Subject: Air gripper for our hire robots

Hello,

We rent small robot cells to machine shops and packing lines. We need a pneumatic two-jaw angular gripper for them, about 800 a year. Our units come back knocked and dirty, and hirers change fingers every week.

At 6 bar it must carry 1 kg, gripped within 25 mm of the faces that the fingers bolt to, with twice the friction needed at a coefficient of 0.2. Fingers reach up to 50 mm. At 6 bar each jaw should close with 2.45 N m about its pivot, anywhere within 10° of parallel. Each jaw should swing from at least 4° past parallel to at least 18° open, in 0.15 s or less. Air is filtered, 2 to 7 bar, and one finger will often meet the work before the other.

Please stay within 130 mm over the open jaws, 55 mm across without air fittings, and 85 mm from the wrist to the lowest point of the jaws in any position. Mass is 0.8 kg at most.

It must fit what we own. The wrist plate has four #10-24 UNC screws on a 32.5 mm square and two 4 mm dowels at opposite corners, 18 and 9.2 mm from the centre lines. Each finger has two #10-32 UNF screws 12.7 mm apart along the opening direction, and two 4 mm dowels 10 mm apart across it. Both hoses come to one side, on 1/8 NPT fittings with round bodies 14 mm across.

Expect 5 to 50 °C, oil mist and dust. We want two million cycles between overhauls, done in our own workshop with hand tools and a bench press. We also need an identity plate that survives solvent, with 25 x 15 mm clear for our number.

Regards,
Fleet engineering

**Design reasoning**

**How far the finger may sit from the pivot**

A 1 kg part weighs 9.8 N. Twice that, on two faces with a friction of 0.2, needs 19.6 / 0.4 = 49 N at each finger. With 2.45 N m per jaw the grip point may lie 2.45 / 49 = 50 mm from the pivot. Half of that goes to the finger, so the finger face must be within 25 mm of the pivot. I put it at 21 mm, which gives 2.45 / 0.046 = 53 N.

The harsh case is one finger meeting the work first at 7 bar. It then takes the whole piston force, and this case loads the pins, pivots and rod most.

**A piston wider than the jaw channel**

The jaws run in a 19.05 mm channel. In a one-piece body bored from the jaw side, the piston would have to pass through that channel. A 19 mm bore with an 8 mm rod closes with 0.6 x 233 = 140 N, or 1.5 N m per jaw with the arm I use, far short of 2.45. Boring from the wrist side would allow a bigger piston, but needs a sealed cap there as well as the rod's seal below.

So the body is a 44.45 mm square block, 36 mm high, with two separate walls under it. The 25.4 mm bore is cut from the open side before the walls go on, and a solid 4 mm floor remains under the wrist. Separate walls also let the pivots sit in blind seats, closed to dirt from outside.

**From a straight push to two swinging jaws**

A driver on the rod has two level slots, and a 5 mm pin in each jaw's forked inner end runs in one of them. Links would avoid sliding, but add a second pin and another wearing joint per jaw. The slide they would save is only 1.3 mm.

The pin sits 21 mm from the pivot. With a 9.1 mm stroke each jaw swings from 5° past parallel to 20.3° open. A 15 mm arm would need a bore of about 29 mm, and the air ports would then break into it unless the block grew.

Closing at 6 bar:

- Piston force: 0.6 x 457 mm² = 274 N, less about 15 N of seal drag, leaves 259 N.
- At parallel: 259 / 2 x 0.021 = 2.7 N m, less 0.1 for bush friction, leaves 2.6 N m.
- At 10° open the shorter lever and slot friction bring it to about 2.5 N m.

**When one finger touches first**

At 7 bar the larger side of the piston gives 0.7 x 507 = 355 N. That is 355 x 21 / 71 = 105 N at a fingertip 50 mm out, but 355 N for work held right at the finger face. The pivot carries both forces: 1.41 x 355 = 500 N at parallel, and about 560 N fully open, where they lean together. Each of its two bronze bushes takes half, 280 N. On about 7 mm of an 8 mm bush that is 5 MPa. The pivot pins are hardened to 60 HRC and ground to 7.96 mm.

The driver is then loaded on one side and tries to tilt on the rod's shoulder. With the 320 N closing pull, the pin's offset gives 320 x 7.8 = 2.5 N m at 10° open, and 320 x 8.8 = 2.8 N m fully open. A friction of 0.15 on the slot's lower face can add 0.15 x 320 x 11.6 = 0.6 N m, so the joint must bear 3.4 N m.

An M5 thread, tightened to 2.2 N m, would clamp with about 2,200 N. Less the closing pull, the shoulder would open at 1,880 N x 1.45 mm = 2.7 N m. Tightening it enough, with a quarter allowed for scatter, would take 3.6 N m, and the 2.5 mm key that fits its end bears only about 3.8. So the thread is M6, tightened to 4 N m with a 3 mm key that bears about 6.6. It clamps with about 3,300 N, and the shoulder opens at 2,980 N x 1.57 mm = 4.7 N m. Tightening puts about 260 MPa into the relief groove beside the thread, more than soft stainless 303 bears, so the rod is 17-4PH, aged to a yield of 725 MPa.

**Closing the cylinder from the jaw side**

A bronze bushing guides the 7.96 mm rod and closes the bore. It sits behind a washer, which also shuts the rod seal's gland, and a 28 mm snap ring. The stack has 0.2 mm of play, and the closing air holds it against the ring. Nitrile O-rings suit the oil mist. They are squeezed 12% on the piston, 20% round the bushing and 16% on the rod. A 20° cone opening to 26.5 mm leads the two larger ones into the bore.

The piston stops on a 13 mm boss at the floor and on the bushing's nose at the other end. Both leave a ring of space, so air always reaches the piston face. The jaws never stop on each other: 1.5 mm remains between them when closed.

**Ports in a 9.5 mm wall**

Only 9.5 mm lies between the front face and the bore, too little for a taper tap. The ports are straight 1/8-27 NPSF threads, 7.1 mm deep, in which an NPT fitting wedges. The port floor is 0.98 mm from the bore (0.8 mm at the lead-in cone), and a 1.1 mm passage leads on to each chamber. At 15.9 mm pitch, two 14 mm fittings clear each other by 1.9 mm. There are no cables, and I make no provision for sensors.

**Materials and machining at 800 a year**

The accurate faces and bores need cutting whatever the blank, so at this volume I machine from bar.

- Block and walls: milled 6061-T6, hard anodised, with the bore polished afterwards for the seals.
- Jaws: milled 42CrMo4, bought already hardened, with ground flanks. Aluminium would save about 0.22 kg, but weekly finger changes would wear its threads, and the mass limit allows steel.
- Driver: the same steel, with slots induction hardened and ground.
- Piston, rod and bushing: turned from aluminium, stainless 17-4PH bought already aged, and phosphor bronze.
- Pivot pins: turned from 100Cr6, hardened and ground.
- Washer and nameplate: laser-cut from stainless 304 and aluminium 5052.

O-rings, snap ring, pivot bushes, cam pins, dowels, screws, port plugs and the check valve are bought.

**Assembly and overhaul**

The four wall dowels are pressed into the block first. Piston and rod follow, then bushing, washer and ring, and the cylinder can be leak-tested alone. Pins are pressed into the jaws and bushes into the walls. The jaws hook into the driver from both ends, and the walls slide over the pivots. This set goes onto the dowels under the block. A 3 mm hexagon key, passed up through the driver, screws the rod into it to 4 N m, and four M4 screws hold the walls. Overhaul runs the other way.

**Against the brief**

- Closing torque: to be tested. At 10° open I get about 2.5 N m against 2.45, with a friction of 0.15 in slots and bushes, so there is almost nothing to spare. The check valve's spring holds back a little pressure, and about 0.1 bar would use that up, so the test is to be made with the valve fitted. If it falls short, the valve needs a lighter spring, or the jaws a longer arm, or the block a larger bore. It falls to about 2.3 N m fully open, outside the stated range.
- 1 kg at 25 mm: within 10° of parallel 53 x 0.4 / 9.8 = 2.2 times the need, if the torque above is confirmed. Fully open it is only about 2.0, so that end is to be tested too. At 50 mm the margin is 1.4, so heavy work there needs fingers that enclose it.
- Swing: met, 5° past parallel to 20.3° open, against 4° and 18°.
- Time: 9.1 mm at 100 mm/s is 0.09 s, against 0.15 s. Air in the passage then moves at about 53 m/s. To be tested.
- Supply: at 2 bar the piston still closes with 91 N against about 15 N of drag. Met for the piston, but with under a third of the grip at 6 bar. The check valve chosen must also open on 2 bar of pilot air.
- One finger first: not yet shown. Fully open at 7 bar the rod's shoulder needs 3.4 / 0.00157 + 320 = about 2,490 N of clamp and has about 3,300 N, but only about 2,480 N with the clamp a quarter low. The tightening torque must rise, within what key and relief groove bear, and the bushing's side load from the same 3.4 N m has to be worked out. Clamp force varies with thread friction, so this is to be tested with one finger blocked. Hirers should set fingers to meet the work near parallel.
- Size: met. It is 113.8 mm over open jaws (limit 130), 46.5 mm across the nameplate screws (55), and 76.1 mm high (85) with the jaws open, when their inner edges dip lowest.
- Mass: met. I estimate 0.66 kg from outside sizes, and nearer 0.70 kg adding up the pieces, against 0.8 kg.
- Wrist and finger patterns: met. The wrist has four #10-24 holes on a 32.5 mm square and two 4 mm dowel holes 18 and 9.2 mm from the centre lines. Each jaw has two #10-32 holes 12.7 mm apart along the opening direction and two 4 mm dowel holes 10 mm apart across it.
- Air fittings: the thread is shorter than the standard's full length. Check it against ASME B1.20.3 and leak-test it.
- Identity plate: space met, 29.3 x 19.5 mm clear between screw heads against 25 x 15 mm. Aluminium on drive screws survives solvent, but the marking isn't in the model yet and must be engraved or stamped.
- Temperature, dust, knocks and two million cycles: to be tested. The jaws have no wipers and the slots are open, so they rely on grease and cleaning.
- Workshop overhaul: open. Bushes in blind seats cannot be pressed out from behind, and they sit on the floor, where a puller finds no gap. Either the seats get a recess behind the bush, or you agree to stock new walls. Whether the 3 mm key frees the rod's locked thread has to be tried before the compound is chosen.

No spring backs up the air, so by itself the gripper would lose its grip if the supply failed. Each one is therefore supplied with a pilot-operated check valve that has a hand vent. The valve goes in the closing hose close to the gripper, as the ports are spaced for 14 mm fittings, and takes its pilot air from the opening hose. It traps the closing air, and how long that holds 1 kg has to be tested. The swing is to be timed with the valve fitted. With the supply off, the vent must be pressed to unload the jaws before fingers are changed, and again before overhaul, as trapped air would throw the bushing out once its snap ring is off.

design.py (build123d, millimetres) builds the pieces and their assembly, and ends with product, the parts list, where each made piece names the folder of its shop programs. Its other words: bodies: what moves as one, the first standing still; joins: how the copies of a body hold; joints: a tree, each at 0 in the pose drawn; loose: taken away before the rest moves; flexible: thin and springy; stops: copies that meet at the end of a range; loops: pins that close a linkage; order: each copy with the way it comes from, and how far; show: about six seconds of the product at work; stands: false if it is held, hung or bolted down; mounted: what a wall, door or bench holds; along: threaded on before the wire is fixed; part_of: the larger machine; carries: the load of its use; yearly: how many are made in a year; spec: the ratings, loads, sizes and flows of such a product; drives: what moves each axis; tools: tool points with their payload.

FILE: design.py
"""Pneumatic two-jaw angular gripper: a double-acting piston swings both jaws on their pivots, through a slotted driver and two pins."""

from math import asin, cos, degrees, pi, radians, sin, tan

from build123d import *


# Threads: major diameter, pitch, tap drill, countersink
MOUNT_THREAD = (4.83, 25.4 / 24, 3.8, 5.7)  # #10-24 UNC, its size
FINGER_THREAD = (4.83, 25.4 / 32, 4.05, 5.4)  # #10-32 UNF
PORT_THREAD = (10.05, 25.4 / 27, 8.8, 10.4)  # 1/8-27 NPSF (ASME B1.20.3), the straight port for NPT and NPTF fittings
ROD_THREAD = (6, 1, 5, 6.2)  # M6, 4 N m in the driver and 2.2 N m in the piston, sealed and locked with anaerobic compound
SCREW_THREAD = (4, 0.7, 3.3, 4.6)  # M4, 2.8 N m with thread locker
DRILL_POINT = 140
TAP_RUNOUT = 3  # pitches of drilled hole beyond a blind thread
REAM_STOCK, REAM_RUNOUT = 0.2, 0.8  # on the diameter; drilled beyond the reamer
EDGE_BREAK, LEAD_IN = 0.3, 0.5
PRESS, ROOT_R = 0.02, 0.5  # interference of the pressed pins; radius at the root of the jaws' forks
SEAL_LEAD_ANGLE, BORE_LEAD, ROD_LEAD = 20, 1.5, 1  # cones that the O-rings pass
BORE_LEAD_R, ROD_LEAD_R = (lead * tan(radians(SEAL_LEAD_ANGLE)) for lead in (BORE_LEAD, ROD_LEAD))

# Cylinder block
BLOCK_W, BLOCK_H = 44.45, 36
BLOCK_CORNER_R, BLOCK_TOP_R = 1.6, 1.5
MOUNT_PITCH, MOUNT_DEPTH = 32.5, 9.5
DOWEL_D, DOWEL_DEPTH, DOWEL_MOUTH = 4, 6, 4.4  # H7, for ISO 8734 dowels
DOWEL_X, DOWEL_Y = 18, 9.2
DOWELS = [(-DOWEL_X, DOWEL_Y), (DOWEL_X, -DOWEL_Y)]
PORT_DROP, PORT_PITCH = 9.8, 15.9
PORTS = [BLOCK_H - PORT_DROP, BLOCK_H - PORT_DROP - PORT_PITCH]  # the upper one opens, the lower one closes
PORT_THREAD_DEPTH, PORT_DEPTH = 7.1, 8.55  # pitch diameter 9.42: a fitting wedges 3 deep, and has over 4 turns of full thread left
PASSAGE_D, PASSAGE_RISES = 1.1, (2.5, 1.4)  # from port to chamber; throttles the piston to 260 mm/s at most
PASSAGES = [z + rise for z, rise in zip(PORTS, PASSAGE_RISES)]
BORE_D, END_WALL, STROKE = 25.4, 4, 9.1  # the bore is polished to Ra 0.3 after anodising
BORE_DEPTH = BLOCK_H - END_WALL

# Snap ring DIN 472 28 x 1.2 and its groove
SEAT_D, RING_GROOVE_D, RING_GROOVE_W, RING_MARGIN = 28, 29.4, 1.3, 1.6
RING_T, RING_W, RING_LUG_D, RING_EYE_D, RING_GAP = 1.2, 2.9, 4.8, 2, 55
RING_PLAY = 0.2  # more than washer, flange and groove stray together; the air keeps the stack on the ring

# Nitrile O-rings: bore and cord
PISTON_SEAL, BUSHING_SEAL, ROD_SEAL = (21, 2.5), (22, 2), (8, 2)

# Seal washer and rod bushing
WASHER_D, WASHER_HOLE_D, WASHER_T = SEAT_D - 0.4, 8.4, 0.8
WASHER_Z = RING_MARGIN + RING_T
BUSHING_Z = WASHER_Z + WASHER_T
FLANGE_D, FLANGE_T = SEAT_D - 0.15, 1
SEAT_DEPTH = BUSHING_Z + FLANGE_T + RING_PLAY
BUSHING_D, BUSHING_BODY_H, BUSHING_BORE_D = BORE_D - 0.08, 6.8, 8  # anodising closes the block's bore by 0.025
BUSHING_GROOVE_D, BUSHING_GROOVE_W, BUSHING_GROOVE_Z = 22.2, 2.5, 2.8  # squeezes its seal 20%
GLAND_D, GLAND_DEPTH = 11.3, 2.6  # squeezes the rod seal 16%

# Piston and rod
PISTON_D, PISTON_H = BORE_D - 0.12, 6.5  # its lands steady the rod in the hard-coated bore when one jaw meets the work first
PISTON_GROOVE_D, PISTON_GROOVE_W = 21, 3.15  # squeezes its seal 12%
BOSS_D, BOSS_H = 13, 3.5  # stop bosses on piston and bushing keep the passages open
PISTON_Z = BORE_DEPTH - BOSS_H - PISTON_H
BUSHING_H = PISTON_Z - STROKE - BUSHING_Z
ROD_D = BUSHING_BORE_D - 0.04
PISTON_STUD, DRIVER_STUD = 9.6, 8.6
RELIEF_D, RELIEF_W, STUD_CHAMFER = 4.7, 1.6, 0.65
SOCKET_AF, SOCKET_DEPTH, SOCKET_PILOT_DEPTH = 3, 3, 4

# Walls
WALL_L, WALL_T, WALL_H, WALL_CORNER_R = 73, 12.7, 19.8, 1
CHANNEL = BLOCK_W - 2 * WALL_T
SCREW_PITCH, SCREW_INSET, SCREW_GRIP, SCREW_DEPTH = 23, 7.5, 15.5, 11
SCREW_Y = CHANNEL / 2 + SCREW_INSET
SCREW_HOLE_D, SCREW_HEAD_D = 4.5, 7.5  # for ISO 4762 M4
WALL_DOWEL_PITCH, WALL_DOWEL_L = 35.5, 10  # ISO 8734, pressed to the floor of the block's holes
DOWEL_PRESS_D, DOWEL_SLIP_D = DOWEL_D - PRESS, DOWEL_D + 0.02

# Pivots: a hardened pin is pressed through each jaw and turns in a blind, bushed seat of each wall
PIVOT_X, PIVOT_DROP = 28.5, 11.4  # from the bore's axis; under the block
BUSH_BORE_D, BUSH_D, BUSH_L = 8, 10, 8  # ISO 3547 wrapped bush, pressed to the floor of an H7 seat
BUSH_PRESS, BUSH_SEAT_DEPTH = 0.03, BUSH_L + LEAD_IN
PIVOT_D, PIVOT_L = BUSH_BORE_D - 0.04, 35
PIVOT_HOLE_D = PIVOT_D - PRESS  # 5/16 in reamer

# Jaws: rectangular bars, which close a little past parallel
JAW_W, JAW_H = CHANNEL - 0.15, 29  # the ground flanks run between the hard-anodised walls
CLOSED_ANGLE = 5
JAW_OUT, JAW_IN, JAW_BACK = 22.5, 26, 8  # from the pivot to the outer end, the inner end and the back
JAW_FACE = JAW_H - JAW_BACK  # from the pivot to the finger face
FINGER_PITCH, FINGER_DOWEL_PITCH, FINGER_DEPTH = 12.7, 10, 7.5  # under the pivot: screws along, dowels across
JAW_ALONG = Vector(cos(radians(CLOSED_ANGLE)), 0, -sin(radians(CLOSED_ANGLE)))
JAW_DOWN = Vector(JAW_ALONG.Z, 0, -JAW_ALONG.X)
PIVOT_Z = -(JAW_ALONG * JAW_OUT + JAW_DOWN * JAW_FACE).Z  # the closed jaws' outer edges are lowest
SHOULDER = PIVOT_Z + PIVOT_DROP  # where the block meets the walls

# Cam: a pin across each jaw's forked inner end runs in a level slot of the driver
ARM = 21  # from pivot to cam pin; level when the jaws are parallel
PIN_D, PIN_L = 5, 18  # ISO 8734, pressed through both cheeks of the jaw over a spacer in its fork
PIN_HOLE_D = PIN_D - PRESS
PIN_X, PIN_Z = PIVOT_X - ARM * JAW_ALONG.X, PIVOT_Z - ARM * JAW_ALONG.Z
SWING = CLOSED_ANGLE + degrees(asin((PIVOT_Z - PIN_Z + STROKE) / ARM))
DRIVER_L, DRIVER_T, DRIVER_H, DRIVER_CORNER_R, DRIVER_THREAD_DEPTH = 24, 9, 16, 1, 10
ROD_Z = SHOULDER - 0.5
ROD_L = SHOULDER + PISTON_Z - ROD_Z
SLOT_W, SLOT_OVERRUN = PIN_D + 0.04, 0.5  # the slots are open outward, for the pins and the grinding wheel
SLOT_X, SLOT_DROP = PIVOT_X - ARM - SLOT_OVERRUN, ROD_Z - PIN_Z  # centre of a slot's round end
FORK_W, FORK_DEPTH = DRIVER_T + 0.4, 12

# Nameplate, drive screws and port caps
PLATE_L, PLATE_H, PLATE_T, PLATE_R = 38.5, 19.5, 0.5, 2.5
PLATE_Z = SHOULDER - WALL_H / 2
TACK_PITCH, TACK_HEAD_D, TACK_HEAD_H = 33.2, 3.9, 1.5  # No. 2 type U drive screws
TACK_D, TACK_L, TACK_PILOT_D, TACK_PILOT_DEPTH, PLATE_HOLE_D = 2.5, 4.8, 2.15, 5.5, 2.8
CAP_D, CAP_T, CAP_RIM_R = 15, 0.9, 0.6
CAP_DISH_D, CAP_FLOOR_D, CAP_DISH_DEPTH, CAP_PIP_D = 10, 8, 0.15, 1.4
CAP_L, CAP_WALL = 5, 0.8

# Ratings, estimated
BAR, MOST_BAR = 6, 7
THRUST_PER_BAR, PULL_PER_BAR = 0.1 * pi / 4 * BORE_D**2, 0.1 * pi / 4 * (BORE_D**2 - ROD_D**2)  # opening, closing
GRIP_N, GRIP_RADIUS = 98, 25  # each jaw, so far from its pivot, closing near parallel at the rated pressure, after seal drag and a friction of 0.15
PAYLOAD_KG, FINGER_REACH = 1, 50  # from the finger face; the full payload is gripped within half of the reach

UP = (Align.CENTER, Align.CENTER, Align.MIN)
DOWN = (Align.CENTER, Align.CENTER, Align.MAX)


def point_length(d):
    """Length of a drill's point."""
    return d / 2 / tan(radians(DRILL_POINT / 2))


def flat_hole(d, depth):
    Cylinder(d / 2, depth, align=DOWN, mode=Mode.SUBTRACT)


def countersink(d):
    Cone(0, d / 2, d / 2, align=DOWN, mode=Mode.SUBTRACT)


def drilled_hole(d, depth):
    flat_hole(d, depth)
    with Locations((0, 0, -depth)):
        Cone(0, d / 2, point_length(d), align=DOWN, mode=Mode.SUBTRACT)


def tapped_hole(thread, depth):
    major, pitch, drill, mouth = thread
    drilled_hole(drill, depth + TAP_RUNOUT * pitch)
    flat_hole(major, depth)
    countersink(mouth)


def dowel_hole(d=DOWEL_D):
    drilled_hole(DOWEL_D - REAM_STOCK, DOWEL_DEPTH + REAM_RUNOUT)
    flat_hole(d, DOWEL_DEPTH)
    countersink(DOWEL_MOUTH)


def edges_at(part, width):
    """The edges that lie in the two planes at half of a width in front and behind."""
    return part.edges().filter_by(Plane.XZ).filter_by(lambda edge: abs(abs(edge.center().Y) - width / 2) < 0.001)


def block_outline():
    with BuildSketch() as outline:
        RectangleRounded(BLOCK_W, BLOCK_W, BLOCK_CORNER_R)
    return outline.sketch


def make_cylinder_block():
    """Origin: the middle of the open end."""
    with BuildPart() as block:
        extrude(block_outline(), BLOCK_H)
        fillet(block.edges().group_by(Axis.Z)[-1], BLOCK_TOP_R)
        with BuildSketch(Plane.XZ):  # blind bore with the bushing's step
            Polygon((0, 0), (SEAT_D / 2 + LEAD_IN, 0), (SEAT_D / 2, LEAD_IN), (SEAT_D / 2, SEAT_DEPTH),
                    (BORE_D / 2 + BORE_LEAD_R, SEAT_DEPTH), (BORE_D / 2, SEAT_DEPTH + BORE_LEAD),
                    (BORE_D / 2, BORE_DEPTH), (0, BORE_DEPTH), align=None)
        revolve(axis=Axis.Z, mode=Mode.SUBTRACT)
        with Locations((0, 0, RING_MARGIN)):
            Cylinder(RING_GROOVE_D / 2, RING_GROOVE_W, align=UP, mode=Mode.SUBTRACT)
        with Locations((0, 0, BLOCK_H)):  # mounting face
            with GridLocations(MOUNT_PITCH, MOUNT_PITCH, 2, 2):
                tapped_hole(MOUNT_THREAD, MOUNT_DEPTH)
            with Locations(*DOWELS):
                dowel_hole()
        with Locations(Rot(180, 0, 0)):  # seats of the walls
            with GridLocations(SCREW_PITCH, 2 * SCREW_Y, 2, 2):
                tapped_hole(SCREW_THREAD, SCREW_DEPTH)
            with GridLocations(WALL_DOWEL_PITCH, 2 * SCREW_Y, 2, 2):
                dowel_hole(DOWEL_PRESS_D)
        major, _, drill, mouth = PORT_THREAD
        with Locations(*[Location((0, -BLOCK_W / 2, z), (90, 0, 0)) for z in PORTS]):
            flat_hole(drill, PORT_DEPTH)
            flat_hole(major, PORT_THREAD_DEPTH)
            countersink(mouth)
        with Locations(*[Location((0, -BLOCK_W / 2, z), (90, 0, 0)) for z in PASSAGES]):
            flat_hole(PASSAGE_D, BLOCK_W / 2)
    return block.part


def wall_outline():
    with BuildSketch() as outline:
        RectangleRounded(WALL_L, WALL_T, WALL_CORNER_R, align=(Align.CENTER, Align.MAX))
    return outline.sketch


def plain_wall():
    """What both walls share. Origin: the middle of the edge between block and channel."""
    with BuildPart() as wall:
        extrude(wall_outline(), -WALL_H)
        chamfer(wall.edges().filter_by(Plane.XY), EDGE_BREAK)
        with Locations(Location((0, 0, -PIVOT_DROP), (-90, 0, 0))), GridLocations(2 * PIVOT_X, 0, 2, 1):
            flat_hole(BUSH_D, BUSH_SEAT_DEPTH)
            countersink(BUSH_D + 2 * LEAD_IN)
        with Locations((0, -SCREW_INSET)):
            with GridLocations(SCREW_PITCH, 0, 2, 1):
                flat_hole(SCREW_HOLE_D, WALL_H)
                countersink(SCREW_HOLE_D + 2 * EDGE_BREAK)
                with Locations((0, 0, -SCREW_GRIP)):
                    flat_hole(SCREW_HEAD_D, WALL_H)
            with GridLocations(WALL_DOWEL_PITCH, 0, 2, 1):
                dowel_hole(DOWEL_SLIP_D)
    return wall.part


def make_front_wall():
    with BuildPart() as wall:
        add(plain_wall())
        with Locations(Location((0, -WALL_T, PLATE_Z - SHOULDER), (90, 0, 0))), GridLocations(TACK_PITCH, 0, 2, 1):
            drilled_hole(TACK_PILOT_D, TACK_PILOT_DEPTH)
    return wall.part


def make_rear_wall():
    with BuildPart() as wall:
        add(plain_wall())
    return wall.part


def jaw_outline():
    with BuildSketch() as outline:
        with Locations((-JAW_IN, -JAW_FACE)):
            Rectangle(JAW_IN + JAW_OUT, JAW_H, align=Align.MIN)
    return outline.sketch


def make_jaw():
    """Origin: on the pivot's axis, midway between the flanks."""
    with BuildPart() as jaw:
        extrude(Plane.XZ * jaw_outline(), JAW_W / 2, both=True)
        chamfer(edges_at(jaw, JAW_W), EDGE_BREAK)
        with BuildSketch():  # the fork straddles the driver, and is flared at the mouth
            with Locations((-JAW_IN, 0)):
                RectangleRounded(2 * FORK_DEPTH, FORK_W, ROOT_R)
                RegularPolygon(FORK_W / 2 + LEAD_IN, 4)
        extrude(amount=JAW_H, both=True, mode=Mode.SUBTRACT)
        for x, d in ((0, PIVOT_HOLE_D), (-ARM, PIN_HOLE_D)):
            with Locations(*[Location((x, -side * JAW_W / 2, 0), (side * 90, 0, 0)) for side in (1, -1)]):
                flat_hole(d, JAW_W)
                countersink(d + 2 * EDGE_BREAK)
        with Locations(Location((0, 0, -JAW_FACE), (180, 0, 0))):
            with GridLocations(0, FINGER_DOWEL_PITCH, 1, 2):
                dowel_hole()
            with GridLocations(FINGER_PITCH, 0, 2, 1):
                tapped_hole(FINGER_THREAD, FINGER_DEPTH)
    return jaw.part


def driver_outline():
    with BuildSketch() as outline:
        RectangleRounded(DRIVER_L, DRIVER_H, DRIVER_CORNER_R, align=(Align.CENTER, Align.MAX))
    return outline.sketch


def make_cam_driver():
    """Origin: the middle of the rod's seat."""
    major, _, drill, mouth = ROD_THREAD
    with BuildPart() as driver:
        extrude(Plane.XZ * driver_outline(), DRIVER_T / 2, both=True)
        chamfer(edges_at(driver, DRIVER_T), EDGE_BREAK)
        with BuildSketch(Plane.XZ):  # cam slots, flared at the mouth
            with Locations((0, -SLOT_DROP)), GridLocations(DRIVER_L, 0, 2, 1):
                SlotCenterToCenter(DRIVER_L - 2 * SLOT_X, SLOT_W)
                RegularPolygon(SLOT_W / 2 + LEAD_IN, 4)
        extrude(amount=DRIVER_T, both=True, mode=Mode.SUBTRACT)
        flat_hole(drill, DRIVER_H)  # a hexagon key reaches the rod through it
        flat_hole(major, DRIVER_THREAD_DEPTH)
        countersink(mouth)
    return driver.part


def make_piston():
    """Origin: the face that seats on the rod's shoulder."""
    major, _, _, mouth = ROD_THREAD
    r, top = PISTON_D / 2, PISTON_H + BOSS_H
    with BuildPart() as piston:
        with BuildSketch(Plane.XZ) as section:
            Polygon((major / 2, 0), (r, 0), (r, PISTON_H), (BOSS_D / 2, PISTON_H), (BOSS_D / 2, top), (major / 2, top), align=None)
            chamfer(section.vertices().group_by(Axis.X)[-1], LEAD_IN)
            chamfer(section.vertices().group_by(Axis.Y)[-1].sort_by(Axis.X)[-1], EDGE_BREAK)
            chamfer(section.vertices().group_by(Axis.X)[0], (mouth - major) / 2)
            with Locations((r, PISTON_H / 2)):
                Rectangle(PISTON_D - PISTON_GROOVE_D, PISTON_GROOVE_W, mode=Mode.SUBTRACT)
        revolve(axis=Axis.Z)
    return piston.part


def make_piston_rod():
    """Origin: the shoulder that seats on the driver."""
    with BuildPart() as rod:
        with BuildSketch(Plane.XZ):
            r = ROD_D / 2
            Polygon((0, 0), (r - ROD_LEAD_R, 0), (r, ROD_LEAD), (r, ROD_L - ROD_LEAD), (r - ROD_LEAD_R, ROD_L), (0, ROD_L), align=None)
        revolve(axis=Axis.Z)
        for shoulder, length in ((Pos(0, 0, ROD_L), PISTON_STUD), (Rot(180, 0, 0), DRIVER_STUD)):
            with Locations(shoulder):
                Cylinder(RELIEF_D / 2, RELIEF_W, align=UP)
                with Locations((0, 0, RELIEF_W)):
                    Cylinder(ROD_THREAD[0] / 2, length - RELIEF_W, align=UP)
        rims = rod.edges().filter_by(GeomType.CIRCLE).sort_by(Axis.Z)
        chamfer([rims[0], rims[-1]], STUD_CHAMFER)
        with Locations(Location((0, 0, -DRIVER_STUD), (180, 0, 0))):
            drilled_hole(SOCKET_AF, SOCKET_PILOT_DEPTH)
        with BuildSketch(Plane.XY.offset(-DRIVER_STUD)):  # a key holds the rod while piston and driver are tightened
            RegularPolygon(SOCKET_AF / 2, 6, major_radius=False)
        extrude(amount=SOCKET_DEPTH, mode=Mode.SUBTRACT)
    return rod.part


def make_rod_bushing():
    """Origin: the face on the washer."""
    r, bore = BUSHING_D / 2, BUSHING_BORE_D / 2
    with BuildPart() as bushing:
        with BuildSketch(Plane.XZ) as section:
            Polygon((GLAND_D / 2, 0), (FLANGE_D / 2, 0), (FLANGE_D / 2, FLANGE_T), (r, FLANGE_T),
                    (r, BUSHING_BODY_H - LEAD_IN), (r - LEAD_IN, BUSHING_BODY_H), (BOSS_D / 2, BUSHING_BODY_H),
                    (BOSS_D / 2, BUSHING_H), (bore, BUSHING_H), (bore, GLAND_DEPTH), (GLAND_D / 2, GLAND_DEPTH), align=None)
            levels = section.vertices().group_by(Axis.Y)
            chamfer(levels[0] + levels[-1], EDGE_BREAK)
            with Locations((r, BUSHING_GROOVE_Z + BUSHING_GROOVE_W / 2)):
                Rectangle(BUSHING_D - BUSHING_GROOVE_D, BUSHING_GROOVE_W, mode=Mode.SUBTRACT)
        revolve(axis=Axis.Z)
    return bushing.part


def make_seal_washer():
    with BuildPart() as washer:
        Cylinder(WASHER_D / 2, WASHER_T, align=UP)
        Hole(WASHER_HOLE_D / 2)
    return washer.part


def make_nameplate():
    with BuildPart() as plate:
        with BuildSketch():
            RectangleRounded(PLATE_L, PLATE_H, PLATE_R)
        extrude(amount=PLATE_T)
        with GridLocations(TACK_PITCH, 0, 2, 1):
            Hole(PLATE_HOLE_D / 2)
    return plate.part


def make_snap_ring():
    r = RING_GROOVE_D / 2
    eyes = PolarLocations((SEAT_D - RING_LUG_D) / 2, 2, -RING_GAP / 2, RING_GAP, endpoint=True)
    with BuildPart() as ring:
        with BuildSketch():
            Circle(r)
            Circle(r - RING_W, mode=Mode.SUBTRACT)
            half_gap = r * tan(radians(RING_GAP / 2))
            Polygon((0, 0), (r, -half_gap), (r, half_gap), align=None, mode=Mode.SUBTRACT)
            with eyes:
                Circle(RING_LUG_D / 2)
                Circle(RING_EYE_D / 2, mode=Mode.SUBTRACT)
        extrude(amount=RING_T)
    return ring.part


def ground_pin(d, length):
    with BuildPart() as pin:
        Cylinder(d / 2, length)
        chamfer(pin.edges().filter_by(GeomType.CIRCLE), LEAD_IN)
    return pin.part


def make_pivot_pin():
    return ground_pin(PIVOT_D, PIVOT_L)


def make_cam_pin():
    return ground_pin(PIN_D, PIN_L)


def make_wall_dowel():
    return ground_pin(DOWEL_D, WALL_DOWEL_L)


def make_pivot_bush():
    """As fitted, with its butt joint shut."""
    with BuildPart() as bush:
        Cylinder((BUSH_D + BUSH_PRESS) / 2, BUSH_L)
        chamfer(bush.edges().filter_by(GeomType.CIRCLE), EDGE_BREAK)
        Hole(BUSH_BORE_D / 2)
    return bush.part


def make_o_ring(bore, cord):
    with BuildPart() as ring:
        Torus((bore + cord) / 2, cord / 2)
    return ring.part


def make_wall_screw(length=25, head_d=7, head_h=4, key=3):
    """ISO 4762 M4 x 25."""
    with BuildPart() as screw:
        Cylinder(head_d / 2, head_h, align=UP)
        Cylinder(SCREW_THREAD[0] / 2, length, align=DOWN)
        rims = screw.edges().filter_by(GeomType.CIRCLE).sort_by(Axis.Z)
        chamfer([rims[0], rims[-1]], 0.4)
        with BuildSketch(Plane.XY.offset(head_h)):
            RegularPolygon(key / 2, 6, major_radius=False)
        extrude(amount=-2.2, mode=Mode.SUBTRACT)
    return screw.part


def make_drive_screw():
    r = TACK_HEAD_D / 2
    with BuildPart() as screw:
        with BuildSketch(Plane.XZ):
            with BuildLine():
                Polyline((0, TACK_HEAD_H), (0, 0), (r, 0))
                TangentArc((0, TACK_HEAD_H), (r, 0), tangent=(1, 0))
            make_face()
        revolve(axis=Axis.Z)
        Cylinder(TACK_D / 2, TACK_L, align=DOWN)
        chamfer(screw.edges().sort_by(Axis.Z)[0], EDGE_BREAK)
    return screw.part


def make_port_cap():
    root, tip = PORT_THREAD[0] / 2 + 0.08, PORT_THREAD[2] / 2
    with BuildPart() as cap:
        with BuildSketch(Plane.XZ) as flange:  # dished, with a pip in the middle
            dish = CAP_T - CAP_DISH_DEPTH
            Polygon((0, 0), (CAP_D / 2, 0), (CAP_D / 2, CAP_T), (CAP_DISH_D / 2, CAP_T), (CAP_FLOOR_D / 2, dish),
                    (CAP_PIP_D / 2, dish), (0, CAP_T), align=None)
            fillet(flange.vertices().group_by(Axis.X)[-1].sort_by(Axis.Y)[-1], CAP_RIM_R)
        revolve(axis=Axis.Z)
        Cone(tip, root, CAP_L, align=DOWN)
        Cone(tip - CAP_WALL, root - CAP_WALL, CAP_L, align=DOWN, mode=Mode.SUBTRACT)
    return cap.part


FRONT = (90, 0, 0)  # turns a piece's z toward the port face
SCREW_PLACES = [(x * SCREW_PITCH / 2, y * SCREW_Y) for y in (-1, 1) for x in (-1, 1)]
WALL_DOWEL_PLACES = [(x * WALL_DOWEL_PITCH / 2, y * SCREW_Y) for y in (-1, 1) for x in (-1, 1)]
BUSH_PLACES = [(x * PIVOT_X, y * (CHANNEL / 2 + BUSH_SEAT_DEPTH - BUSH_L / 2)) for y in (-1, 1) for x in (-1, 1)]

if __name__ == "__main__":
    jaw, cam_pin, pivot_pin, pivot_bush = make_jaw(), make_cam_pin(), make_pivot_pin(), make_pivot_bush()
    wall_dowel, wall_screw, drive_screw, cap = make_wall_dowel(), make_wall_screw(), make_drive_screw(), make_port_cap()
    assembly = Compound(children=[
        Location((0, 0, SHOULDER)) * make_cylinder_block(),  # Cylinder block-1
        Location((0, -CHANNEL / 2, SHOULDER)) * make_front_wall(),  # Front wall-1
        Location((0, CHANNEL / 2, SHOULDER), (0, 0, 180)) * make_rear_wall(),  # Rear wall-1
        Location((PIVOT_X, 0, PIVOT_Z), (0, CLOSED_ANGLE, 0)) * jaw,  # Jaw-1
        Location((-PIVOT_X, 0, PIVOT_Z), (0, -CLOSED_ANGLE, 180)) * jaw,  # Jaw-2
        Location((0, 0, SHOULDER + PISTON_Z)) * make_piston(),  # Piston-1
        Location((0, 0, SHOULDER + PISTON_Z + PISTON_H / 2)) * make_o_ring(*PISTON_SEAL),  # Piston seal-1
        Location((0, 0, ROD_Z)) * make_piston_rod(),  # Piston rod-1
        Location((0, 0, SHOULDER + BUSHING_Z)) * make_rod_bushing(),  # Rod bushing-1
        Location((0, 0, SHOULDER + BUSHING_Z + BUSHING_GROOVE_Z + BUSHING_GROOVE_W / 2)) * make_o_ring(*BUSHING_SEAL),  # Bushing seal-1
        Location((0, 0, SHOULDER + BUSHING_Z + GLAND_DEPTH / 2)) * make_o_ring(*ROD_SEAL),  # Rod seal-1
        Location((0, 0, SHOULDER + WASHER_Z)) * make_seal_washer(),  # Seal washer-1
        Location((0, 0, SHOULDER + RING_MARGIN)) * make_snap_ring(),  # Snap ring-1
        Location((0, 0, ROD_Z)) * make_cam_driver(),  # Cam driver-1
        *[Location((x * PIN_X, 0, PIN_Z), FRONT) * cam_pin for x in (1, -1)],  # Cam pin
        *[Location((x * PIVOT_X, 0, PIVOT_Z), FRONT) * pivot_pin for x in (1, -1)],  # Pivot pin
        *[Location((x, y, PIVOT_Z), FRONT) * pivot_bush for x, y in BUSH_PLACES],  # Pivot bush
        *[Location((x, y, SHOULDER + DOWEL_DEPTH - WALL_DOWEL_L / 2)) * wall_dowel for x, y in WALL_DOWEL_PLACES],  # Wall dowel
        *[Location((x, y, SHOULDER - SCREW_GRIP), (180, 0, 0)) * wall_screw for x, y in SCREW_PLACES],  # Wall screw
        Location((0, -BLOCK_W / 2, PLATE_Z), FRONT) * make_nameplate(),  # Nameplate-1
        *[Location((x * TACK_PITCH / 2, -BLOCK_W / 2 - PLATE_T, PLATE_Z), FRONT) * drive_screw for x in (-1, 1)],  # Drive screw
        *[Location((0, -BLOCK_W / 2, SHOULDER + z), FRONT) * cap for z in PORTS],  # Port cap
    ])


def copies(name, count):
    return [f"{name}-{n + 1}" for n in range(count)]


def nitrile(bore, cord):
    return {"bought": f"ORING {bore}x{cord}", "material": "rubber NBR"}


def hardened_dowel(d, length):
    return {"bought": f"hardened dowel pin ISO 8734 {d} x {length}", "material": "bearing steel 100Cr6", "finish": "steel"}


def rod_thread(male, start, end):
    return {"male": male, "d": ROD_THREAD[0], "pitch": ROD_THREAD[1], "from": [0, 0, start], "to": [0, 0, end]}


def on_finger(side, reach):
    """A point of the user's finger, so far out from the finger face of the right (1) or left (-1) jaw."""
    arm = JAW_DOWN * (JAW_FACE + reach)
    return [side * (PIVOT_X + arm.X), 0, PIVOT_Z + arm.Z]


# Supply: filtered air at 2 to 7 bar from the host's 5/2 valve, one line to each port. There are no electrics.
# A pilot-operated check valve with a hand vent, supplied loose, goes in the closing line.
product = {
    "name": "Pneumatic angular gripper",
    "yearly": 800,
    "pieces": {
        "Cylinder block": {"folder": "cylinder_block", "material": "aluminium 6061-T6", "finish": "black anodised"},
        "Front wall": {"folder": "front_wall", "material": "aluminium 6061-T6", "finish": "black anodised"},
        "Rear wall": {"folder": "rear_wall", "material": "aluminium 6061-T6", "finish": "black anodised"},
        "Jaw": {"folder": "jaw", "material": "alloy steel 42CrMo4", "finish": "blackened steel"},
        "Cam driver": {"folder": "cam_driver", "material": "alloy steel 42CrMo4", "finish": "blackened steel",
                       "threads": [rod_thread(False, 0, -DRIVER_THREAD_DEPTH)]},
        "Pivot pin": {"folder": "pivot_pin", "material": "bearing steel 100Cr6", "finish": "steel"},
        "Piston": {"folder": "piston", "material": "aluminium 6061-T6", "finish": "aluminium",
                   "threads": [rod_thread(False, 0, PISTON_H + BOSS_H)]},
        "Piston rod": {"folder": "piston_rod", "material": "stainless steel 17-4PH", "finish": "stainless steel",
                       "threads": [rod_thread(True, -RELIEF_W, -DRIVER_STUD), rod_thread(True, ROD_L + RELIEF_W, ROD_L + PISTON_STUD)]},
        "Rod bushing": {"folder": "rod_bushing", "material": "phosphor bronze", "finish": "bronze"},
        "Seal washer": {"folder": "seal_washer", "material": "stainless steel 304", "finish": "stainless steel"},
        "Nameplate": {"folder": "nameplate", "material": "aluminium 5052-H32", "finish": "aluminium"},
        "Piston seal": nitrile(*PISTON_SEAL),
        "Bushing seal": nitrile(*BUSHING_SEAL),
        "Rod seal": nitrile(*ROD_SEAL),
        "Snap ring": {"bought": f"internal circlip DIN 472 {SEAT_D} x {RING_T}", "material": "spring steel", "finish": "blackened steel", "flexible": True},
        "Pivot bush": {"bought": f"wrapped bronze plain bush ISO 3547 {BUSH_BORE_D} x {BUSH_D} x {BUSH_L}", "material": "phosphor bronze", "finish": "bronze"},
        "Cam pin": hardened_dowel(PIN_D, PIN_L),
        "Wall dowel": hardened_dowel(DOWEL_D, WALL_DOWEL_L),
        "Wall screw": {"bought": "ISO4762 M4x25", "finish": "blackened steel"},
        "Drive screw": {"bought": "round head drive screw, type U, No. 2 (2.5 x 4.8)", "material": "case-hardening steel 16MnCr5", "finish": "zinc steel",
                        "threads": [{"male": True, "d": TACK_D, "pitch": -1, "from": [0, 0, 0], "to": [0, 0, -TACK_L]}]},
        "Port cap": {"bought": "push-in shipping plug for 1/8 NPT", "material": "LDPE", "finish": "#c8401c plastic"},
    },
    "bodies": {
        "housing": ["Cylinder block-1"],
        "piston": ["Piston-1", "Piston seal-1", "Piston rod-1", "Cam driver-1"],
        "right jaw": ["Jaw-1", "Cam pin-1", "Pivot pin-1"],
        "left jaw": ["Jaw-2", "Cam pin-2", "Pivot pin-2"],
        "upper cap": ["Port cap-1"],
        "lower cap": ["Port cap-2"],
    },
    "joins": [["Snap ring-1", "Cylinder block-1", "snap"],  # closed with pliers, it springs out into its groove
              *[[pin, jaw, "press"] for kind in ("Cam pin", "Pivot pin") for pin, jaw in zip(copies(kind, 2), copies("Jaw", 2))],
              *[[bush, wall, "press"] for bush, wall in zip(copies("Pivot bush", 4), 2 * ["Front wall-1"] + 2 * ["Rear wall-1"])],
              *[[dowel, "Cylinder block-1", "press"] for dowel in copies("Wall dowel", 4)]],
    "joints": [
        {"name": "stroke", "type": "slide", "on": "housing", "moves": "piston", "at": [0, 0, SHOULDER + PISTON_Z], "axis": [0, 0, -1], "range": [0, STROKE]},
        *[{"name": name, "type": "hinge", "on": "housing", "moves": name, "at": [x * PIVOT_X, 0, PIVOT_Z], "axis": [0, -x, 0], "range": [0, SWING]}
          for name, x in (("right jaw", 1), ("left jaw", -1))],
        *[{"name": name, "type": "slide", "on": "housing", "moves": name, "at": [0, -BLOCK_W / 2, SHOULDER + z], "axis": [0, -1, 0], "range": [0, 20], "loose": True}
          for name, z in zip(("upper cap", "lower cap"), PORTS)],
    ],
    "loops": [{"between": ["piston", name], "type": "slot", "at": [x * PIN_X, 0, PIN_Z], "axis": [0, 1, 0], "along": [x, 0, 0]}
              for name, x in (("right jaw", 1), ("left jaw", -1))],
    "stops": [{"joint": "stroke", "at": 0, "between": ["Piston-1", "Cylinder block-1"]},
              {"joint": "stroke", "at": STROKE, "between": ["Piston-1", "Rod bushing-1"]}],
    # the opening thrust; closing gives a tenth less, and the host's flow controls set the speed
    "drives": [{"joint": "stroke", "by": ["Cylinder block-1", "Piston-1"], "rated": round(BAR * THRUST_PER_BAR),
                "peak": int(MOST_BAR * THRUST_PER_BAR), "speed": 100, "brake": False}],
    # the jaws share one payload between the user's fingers; each is listed with all of it
    "tools": [{"on": name, "at": on_finger(x, 0), "payload_kg": PAYLOAD_KG} for name, x in (("Jaw-1", 1), ("Jaw-2", -1))],
    "order": [
        {"put": ["Cylinder block-1"]},
        {"put": copies("Wall dowel", 4), "from": [0, 0, -1], "travel": 12},
        {"group": "piston and rod", "steps": [
            {"put": ["Piston-1"]},
            {"put": ["Piston rod-1"], "from": [0, 0, -1], "travel": 15},
            {"put": ["Piston seal-1"], "from": [0, 0, 1], "travel": 12}]},
        {"put": ["@piston and rod"], "from": [0, 0, -1], "travel": 35},
        {"group": "bushing", "steps": [
            {"put": ["Rod bushing-1"]},
            {"put": ["Bushing seal-1"], "from": [0, 0, 1], "travel": 12},
            {"put": ["Rod seal-1"], "from": [0, 0, -1], "travel": 8}]},
        {"put": ["@bushing"], "from": [0, 0, -1], "travel": 30},
        {"put": ["Seal washer-1"], "from": [0, 0, -1], "travel": 25},
        {"put": ["Snap ring-1"], "from": [0, 0, -1], "travel": 25},
        {"group": "jaws and walls", "steps": [  # once the walls are on the pivots, one grip across them holds all five
            {"put": ["Cam driver-1"]},
            {"group": "pinned right jaw", "steps": [{"put": ["Jaw-1"]}, {"put": ["Cam pin-1", "Pivot pin-1"], "from": [0, -1, 0], "travel": 30}]},
            {"put": ["@pinned right jaw"], "from": [1, 0, 0], "travel": 20},
            {"group": "pinned left jaw", "steps": [{"put": ["Jaw-2"]}, {"put": ["Cam pin-2", "Pivot pin-2"], "from": [0, 1, 0], "travel": 30}]},
            {"put": ["@pinned left jaw"], "from": [-1, 0, 0], "travel": 20},
            {"group": "bushed front wall", "steps": [{"put": ["Front wall-1"]}, {"put": ["Pivot bush-1", "Pivot bush-2"], "from": [0, 1, 0], "travel": 12}]},
            {"put": ["@bushed front wall"], "from": [0, -1, 0], "travel": 12},
            {"group": "bushed rear wall", "steps": [{"put": ["Rear wall-1"]}, {"put": ["Pivot bush-3", "Pivot bush-4"], "from": [0, -1, 0], "travel": 12}]},
            {"put": ["@bushed rear wall"], "from": [0, 1, 0], "travel": 12}]},
        {"put": ["@jaws and walls"], "from": [0, 0, -1], "travel": 20},  # the rod is screwed into the driver by its socket
        {"put": copies("Wall screw", 4), "from": [0, 0, -1], "travel": 40},
        {"put": ["Nameplate-1"], "from": [0, -1, 0], "travel": 10},
        {"put": copies("Drive screw", 2), "from": [0, -1, 0], "travel": 10},
        {"put": copies("Port cap", 2), "from": [0, -1, 0], "travel": 12},
    ],
    "show": [
        {"move": {"upper cap": 20, "lower cap": 20}, "seconds": 1},
        {"move": {"stroke": STROKE}, "seconds": 1.5},
        {"move": {"stroke": 0}, "seconds": 1.5},
        {"move": {"stroke": STROKE}, "seconds": 1},
        {"move": {"stroke": 0}, "seconds": 1},
    ],
    "carries": [{"on": ["Jaw-1", "Jaw-2"], "newtons": 9.81 * PAYLOAD_KG}],
    "stands": False,
    "mounted": ["Cylinder block-1"],
    "part_of": "robot arm",
    "spec": {
        "size": [103, None, 71],
        "grams": 660,
        "mates": [["Cylinder block-1", "1/8 NPT"], ["Cylinder block-1", f"holes {MOUNT_PITCH}"]],  # NPT fittings seal in the NPSF ports
        "work": [{"drive": "stroke", "by": "fluid", "out": name, "travel": SWING, "newtons": GRIP_N * GRIP_RADIUS, "rated": round(BAR * PULL_PER_BAR)}
                 for name in ("right jaw", "left jaw")],
        # a finger that meets the work first takes the piston's whole force
        "loads": [{"in": "Cylinder block-1", "bar": MOST_BAR},
                  *[{"on": name, "newtons": round(MOST_BAR * THRUST_PER_BAR * ARM / (JAW_FACE + FINGER_REACH)), "way": [x, 0, 0],
                     "at": on_finger(x, FINGER_REACH)}
                    for name, x in (("Jaw-1", 1), ("Jaw-2", -1))]],
        "flows": [{"of": "air", "bar": BAR, "in": [0, PORT_THREAD_DEPTH - BLOCK_W / 2, SHOULDER + z],
                   "out": [0, -(BORE_D + BOSS_D) / 4, SHOULDER + passage], "bore": 0.7}  # the bore that the rated speed needs
                  for z, passage in zip(PORTS, PASSAGES)],
    },
}
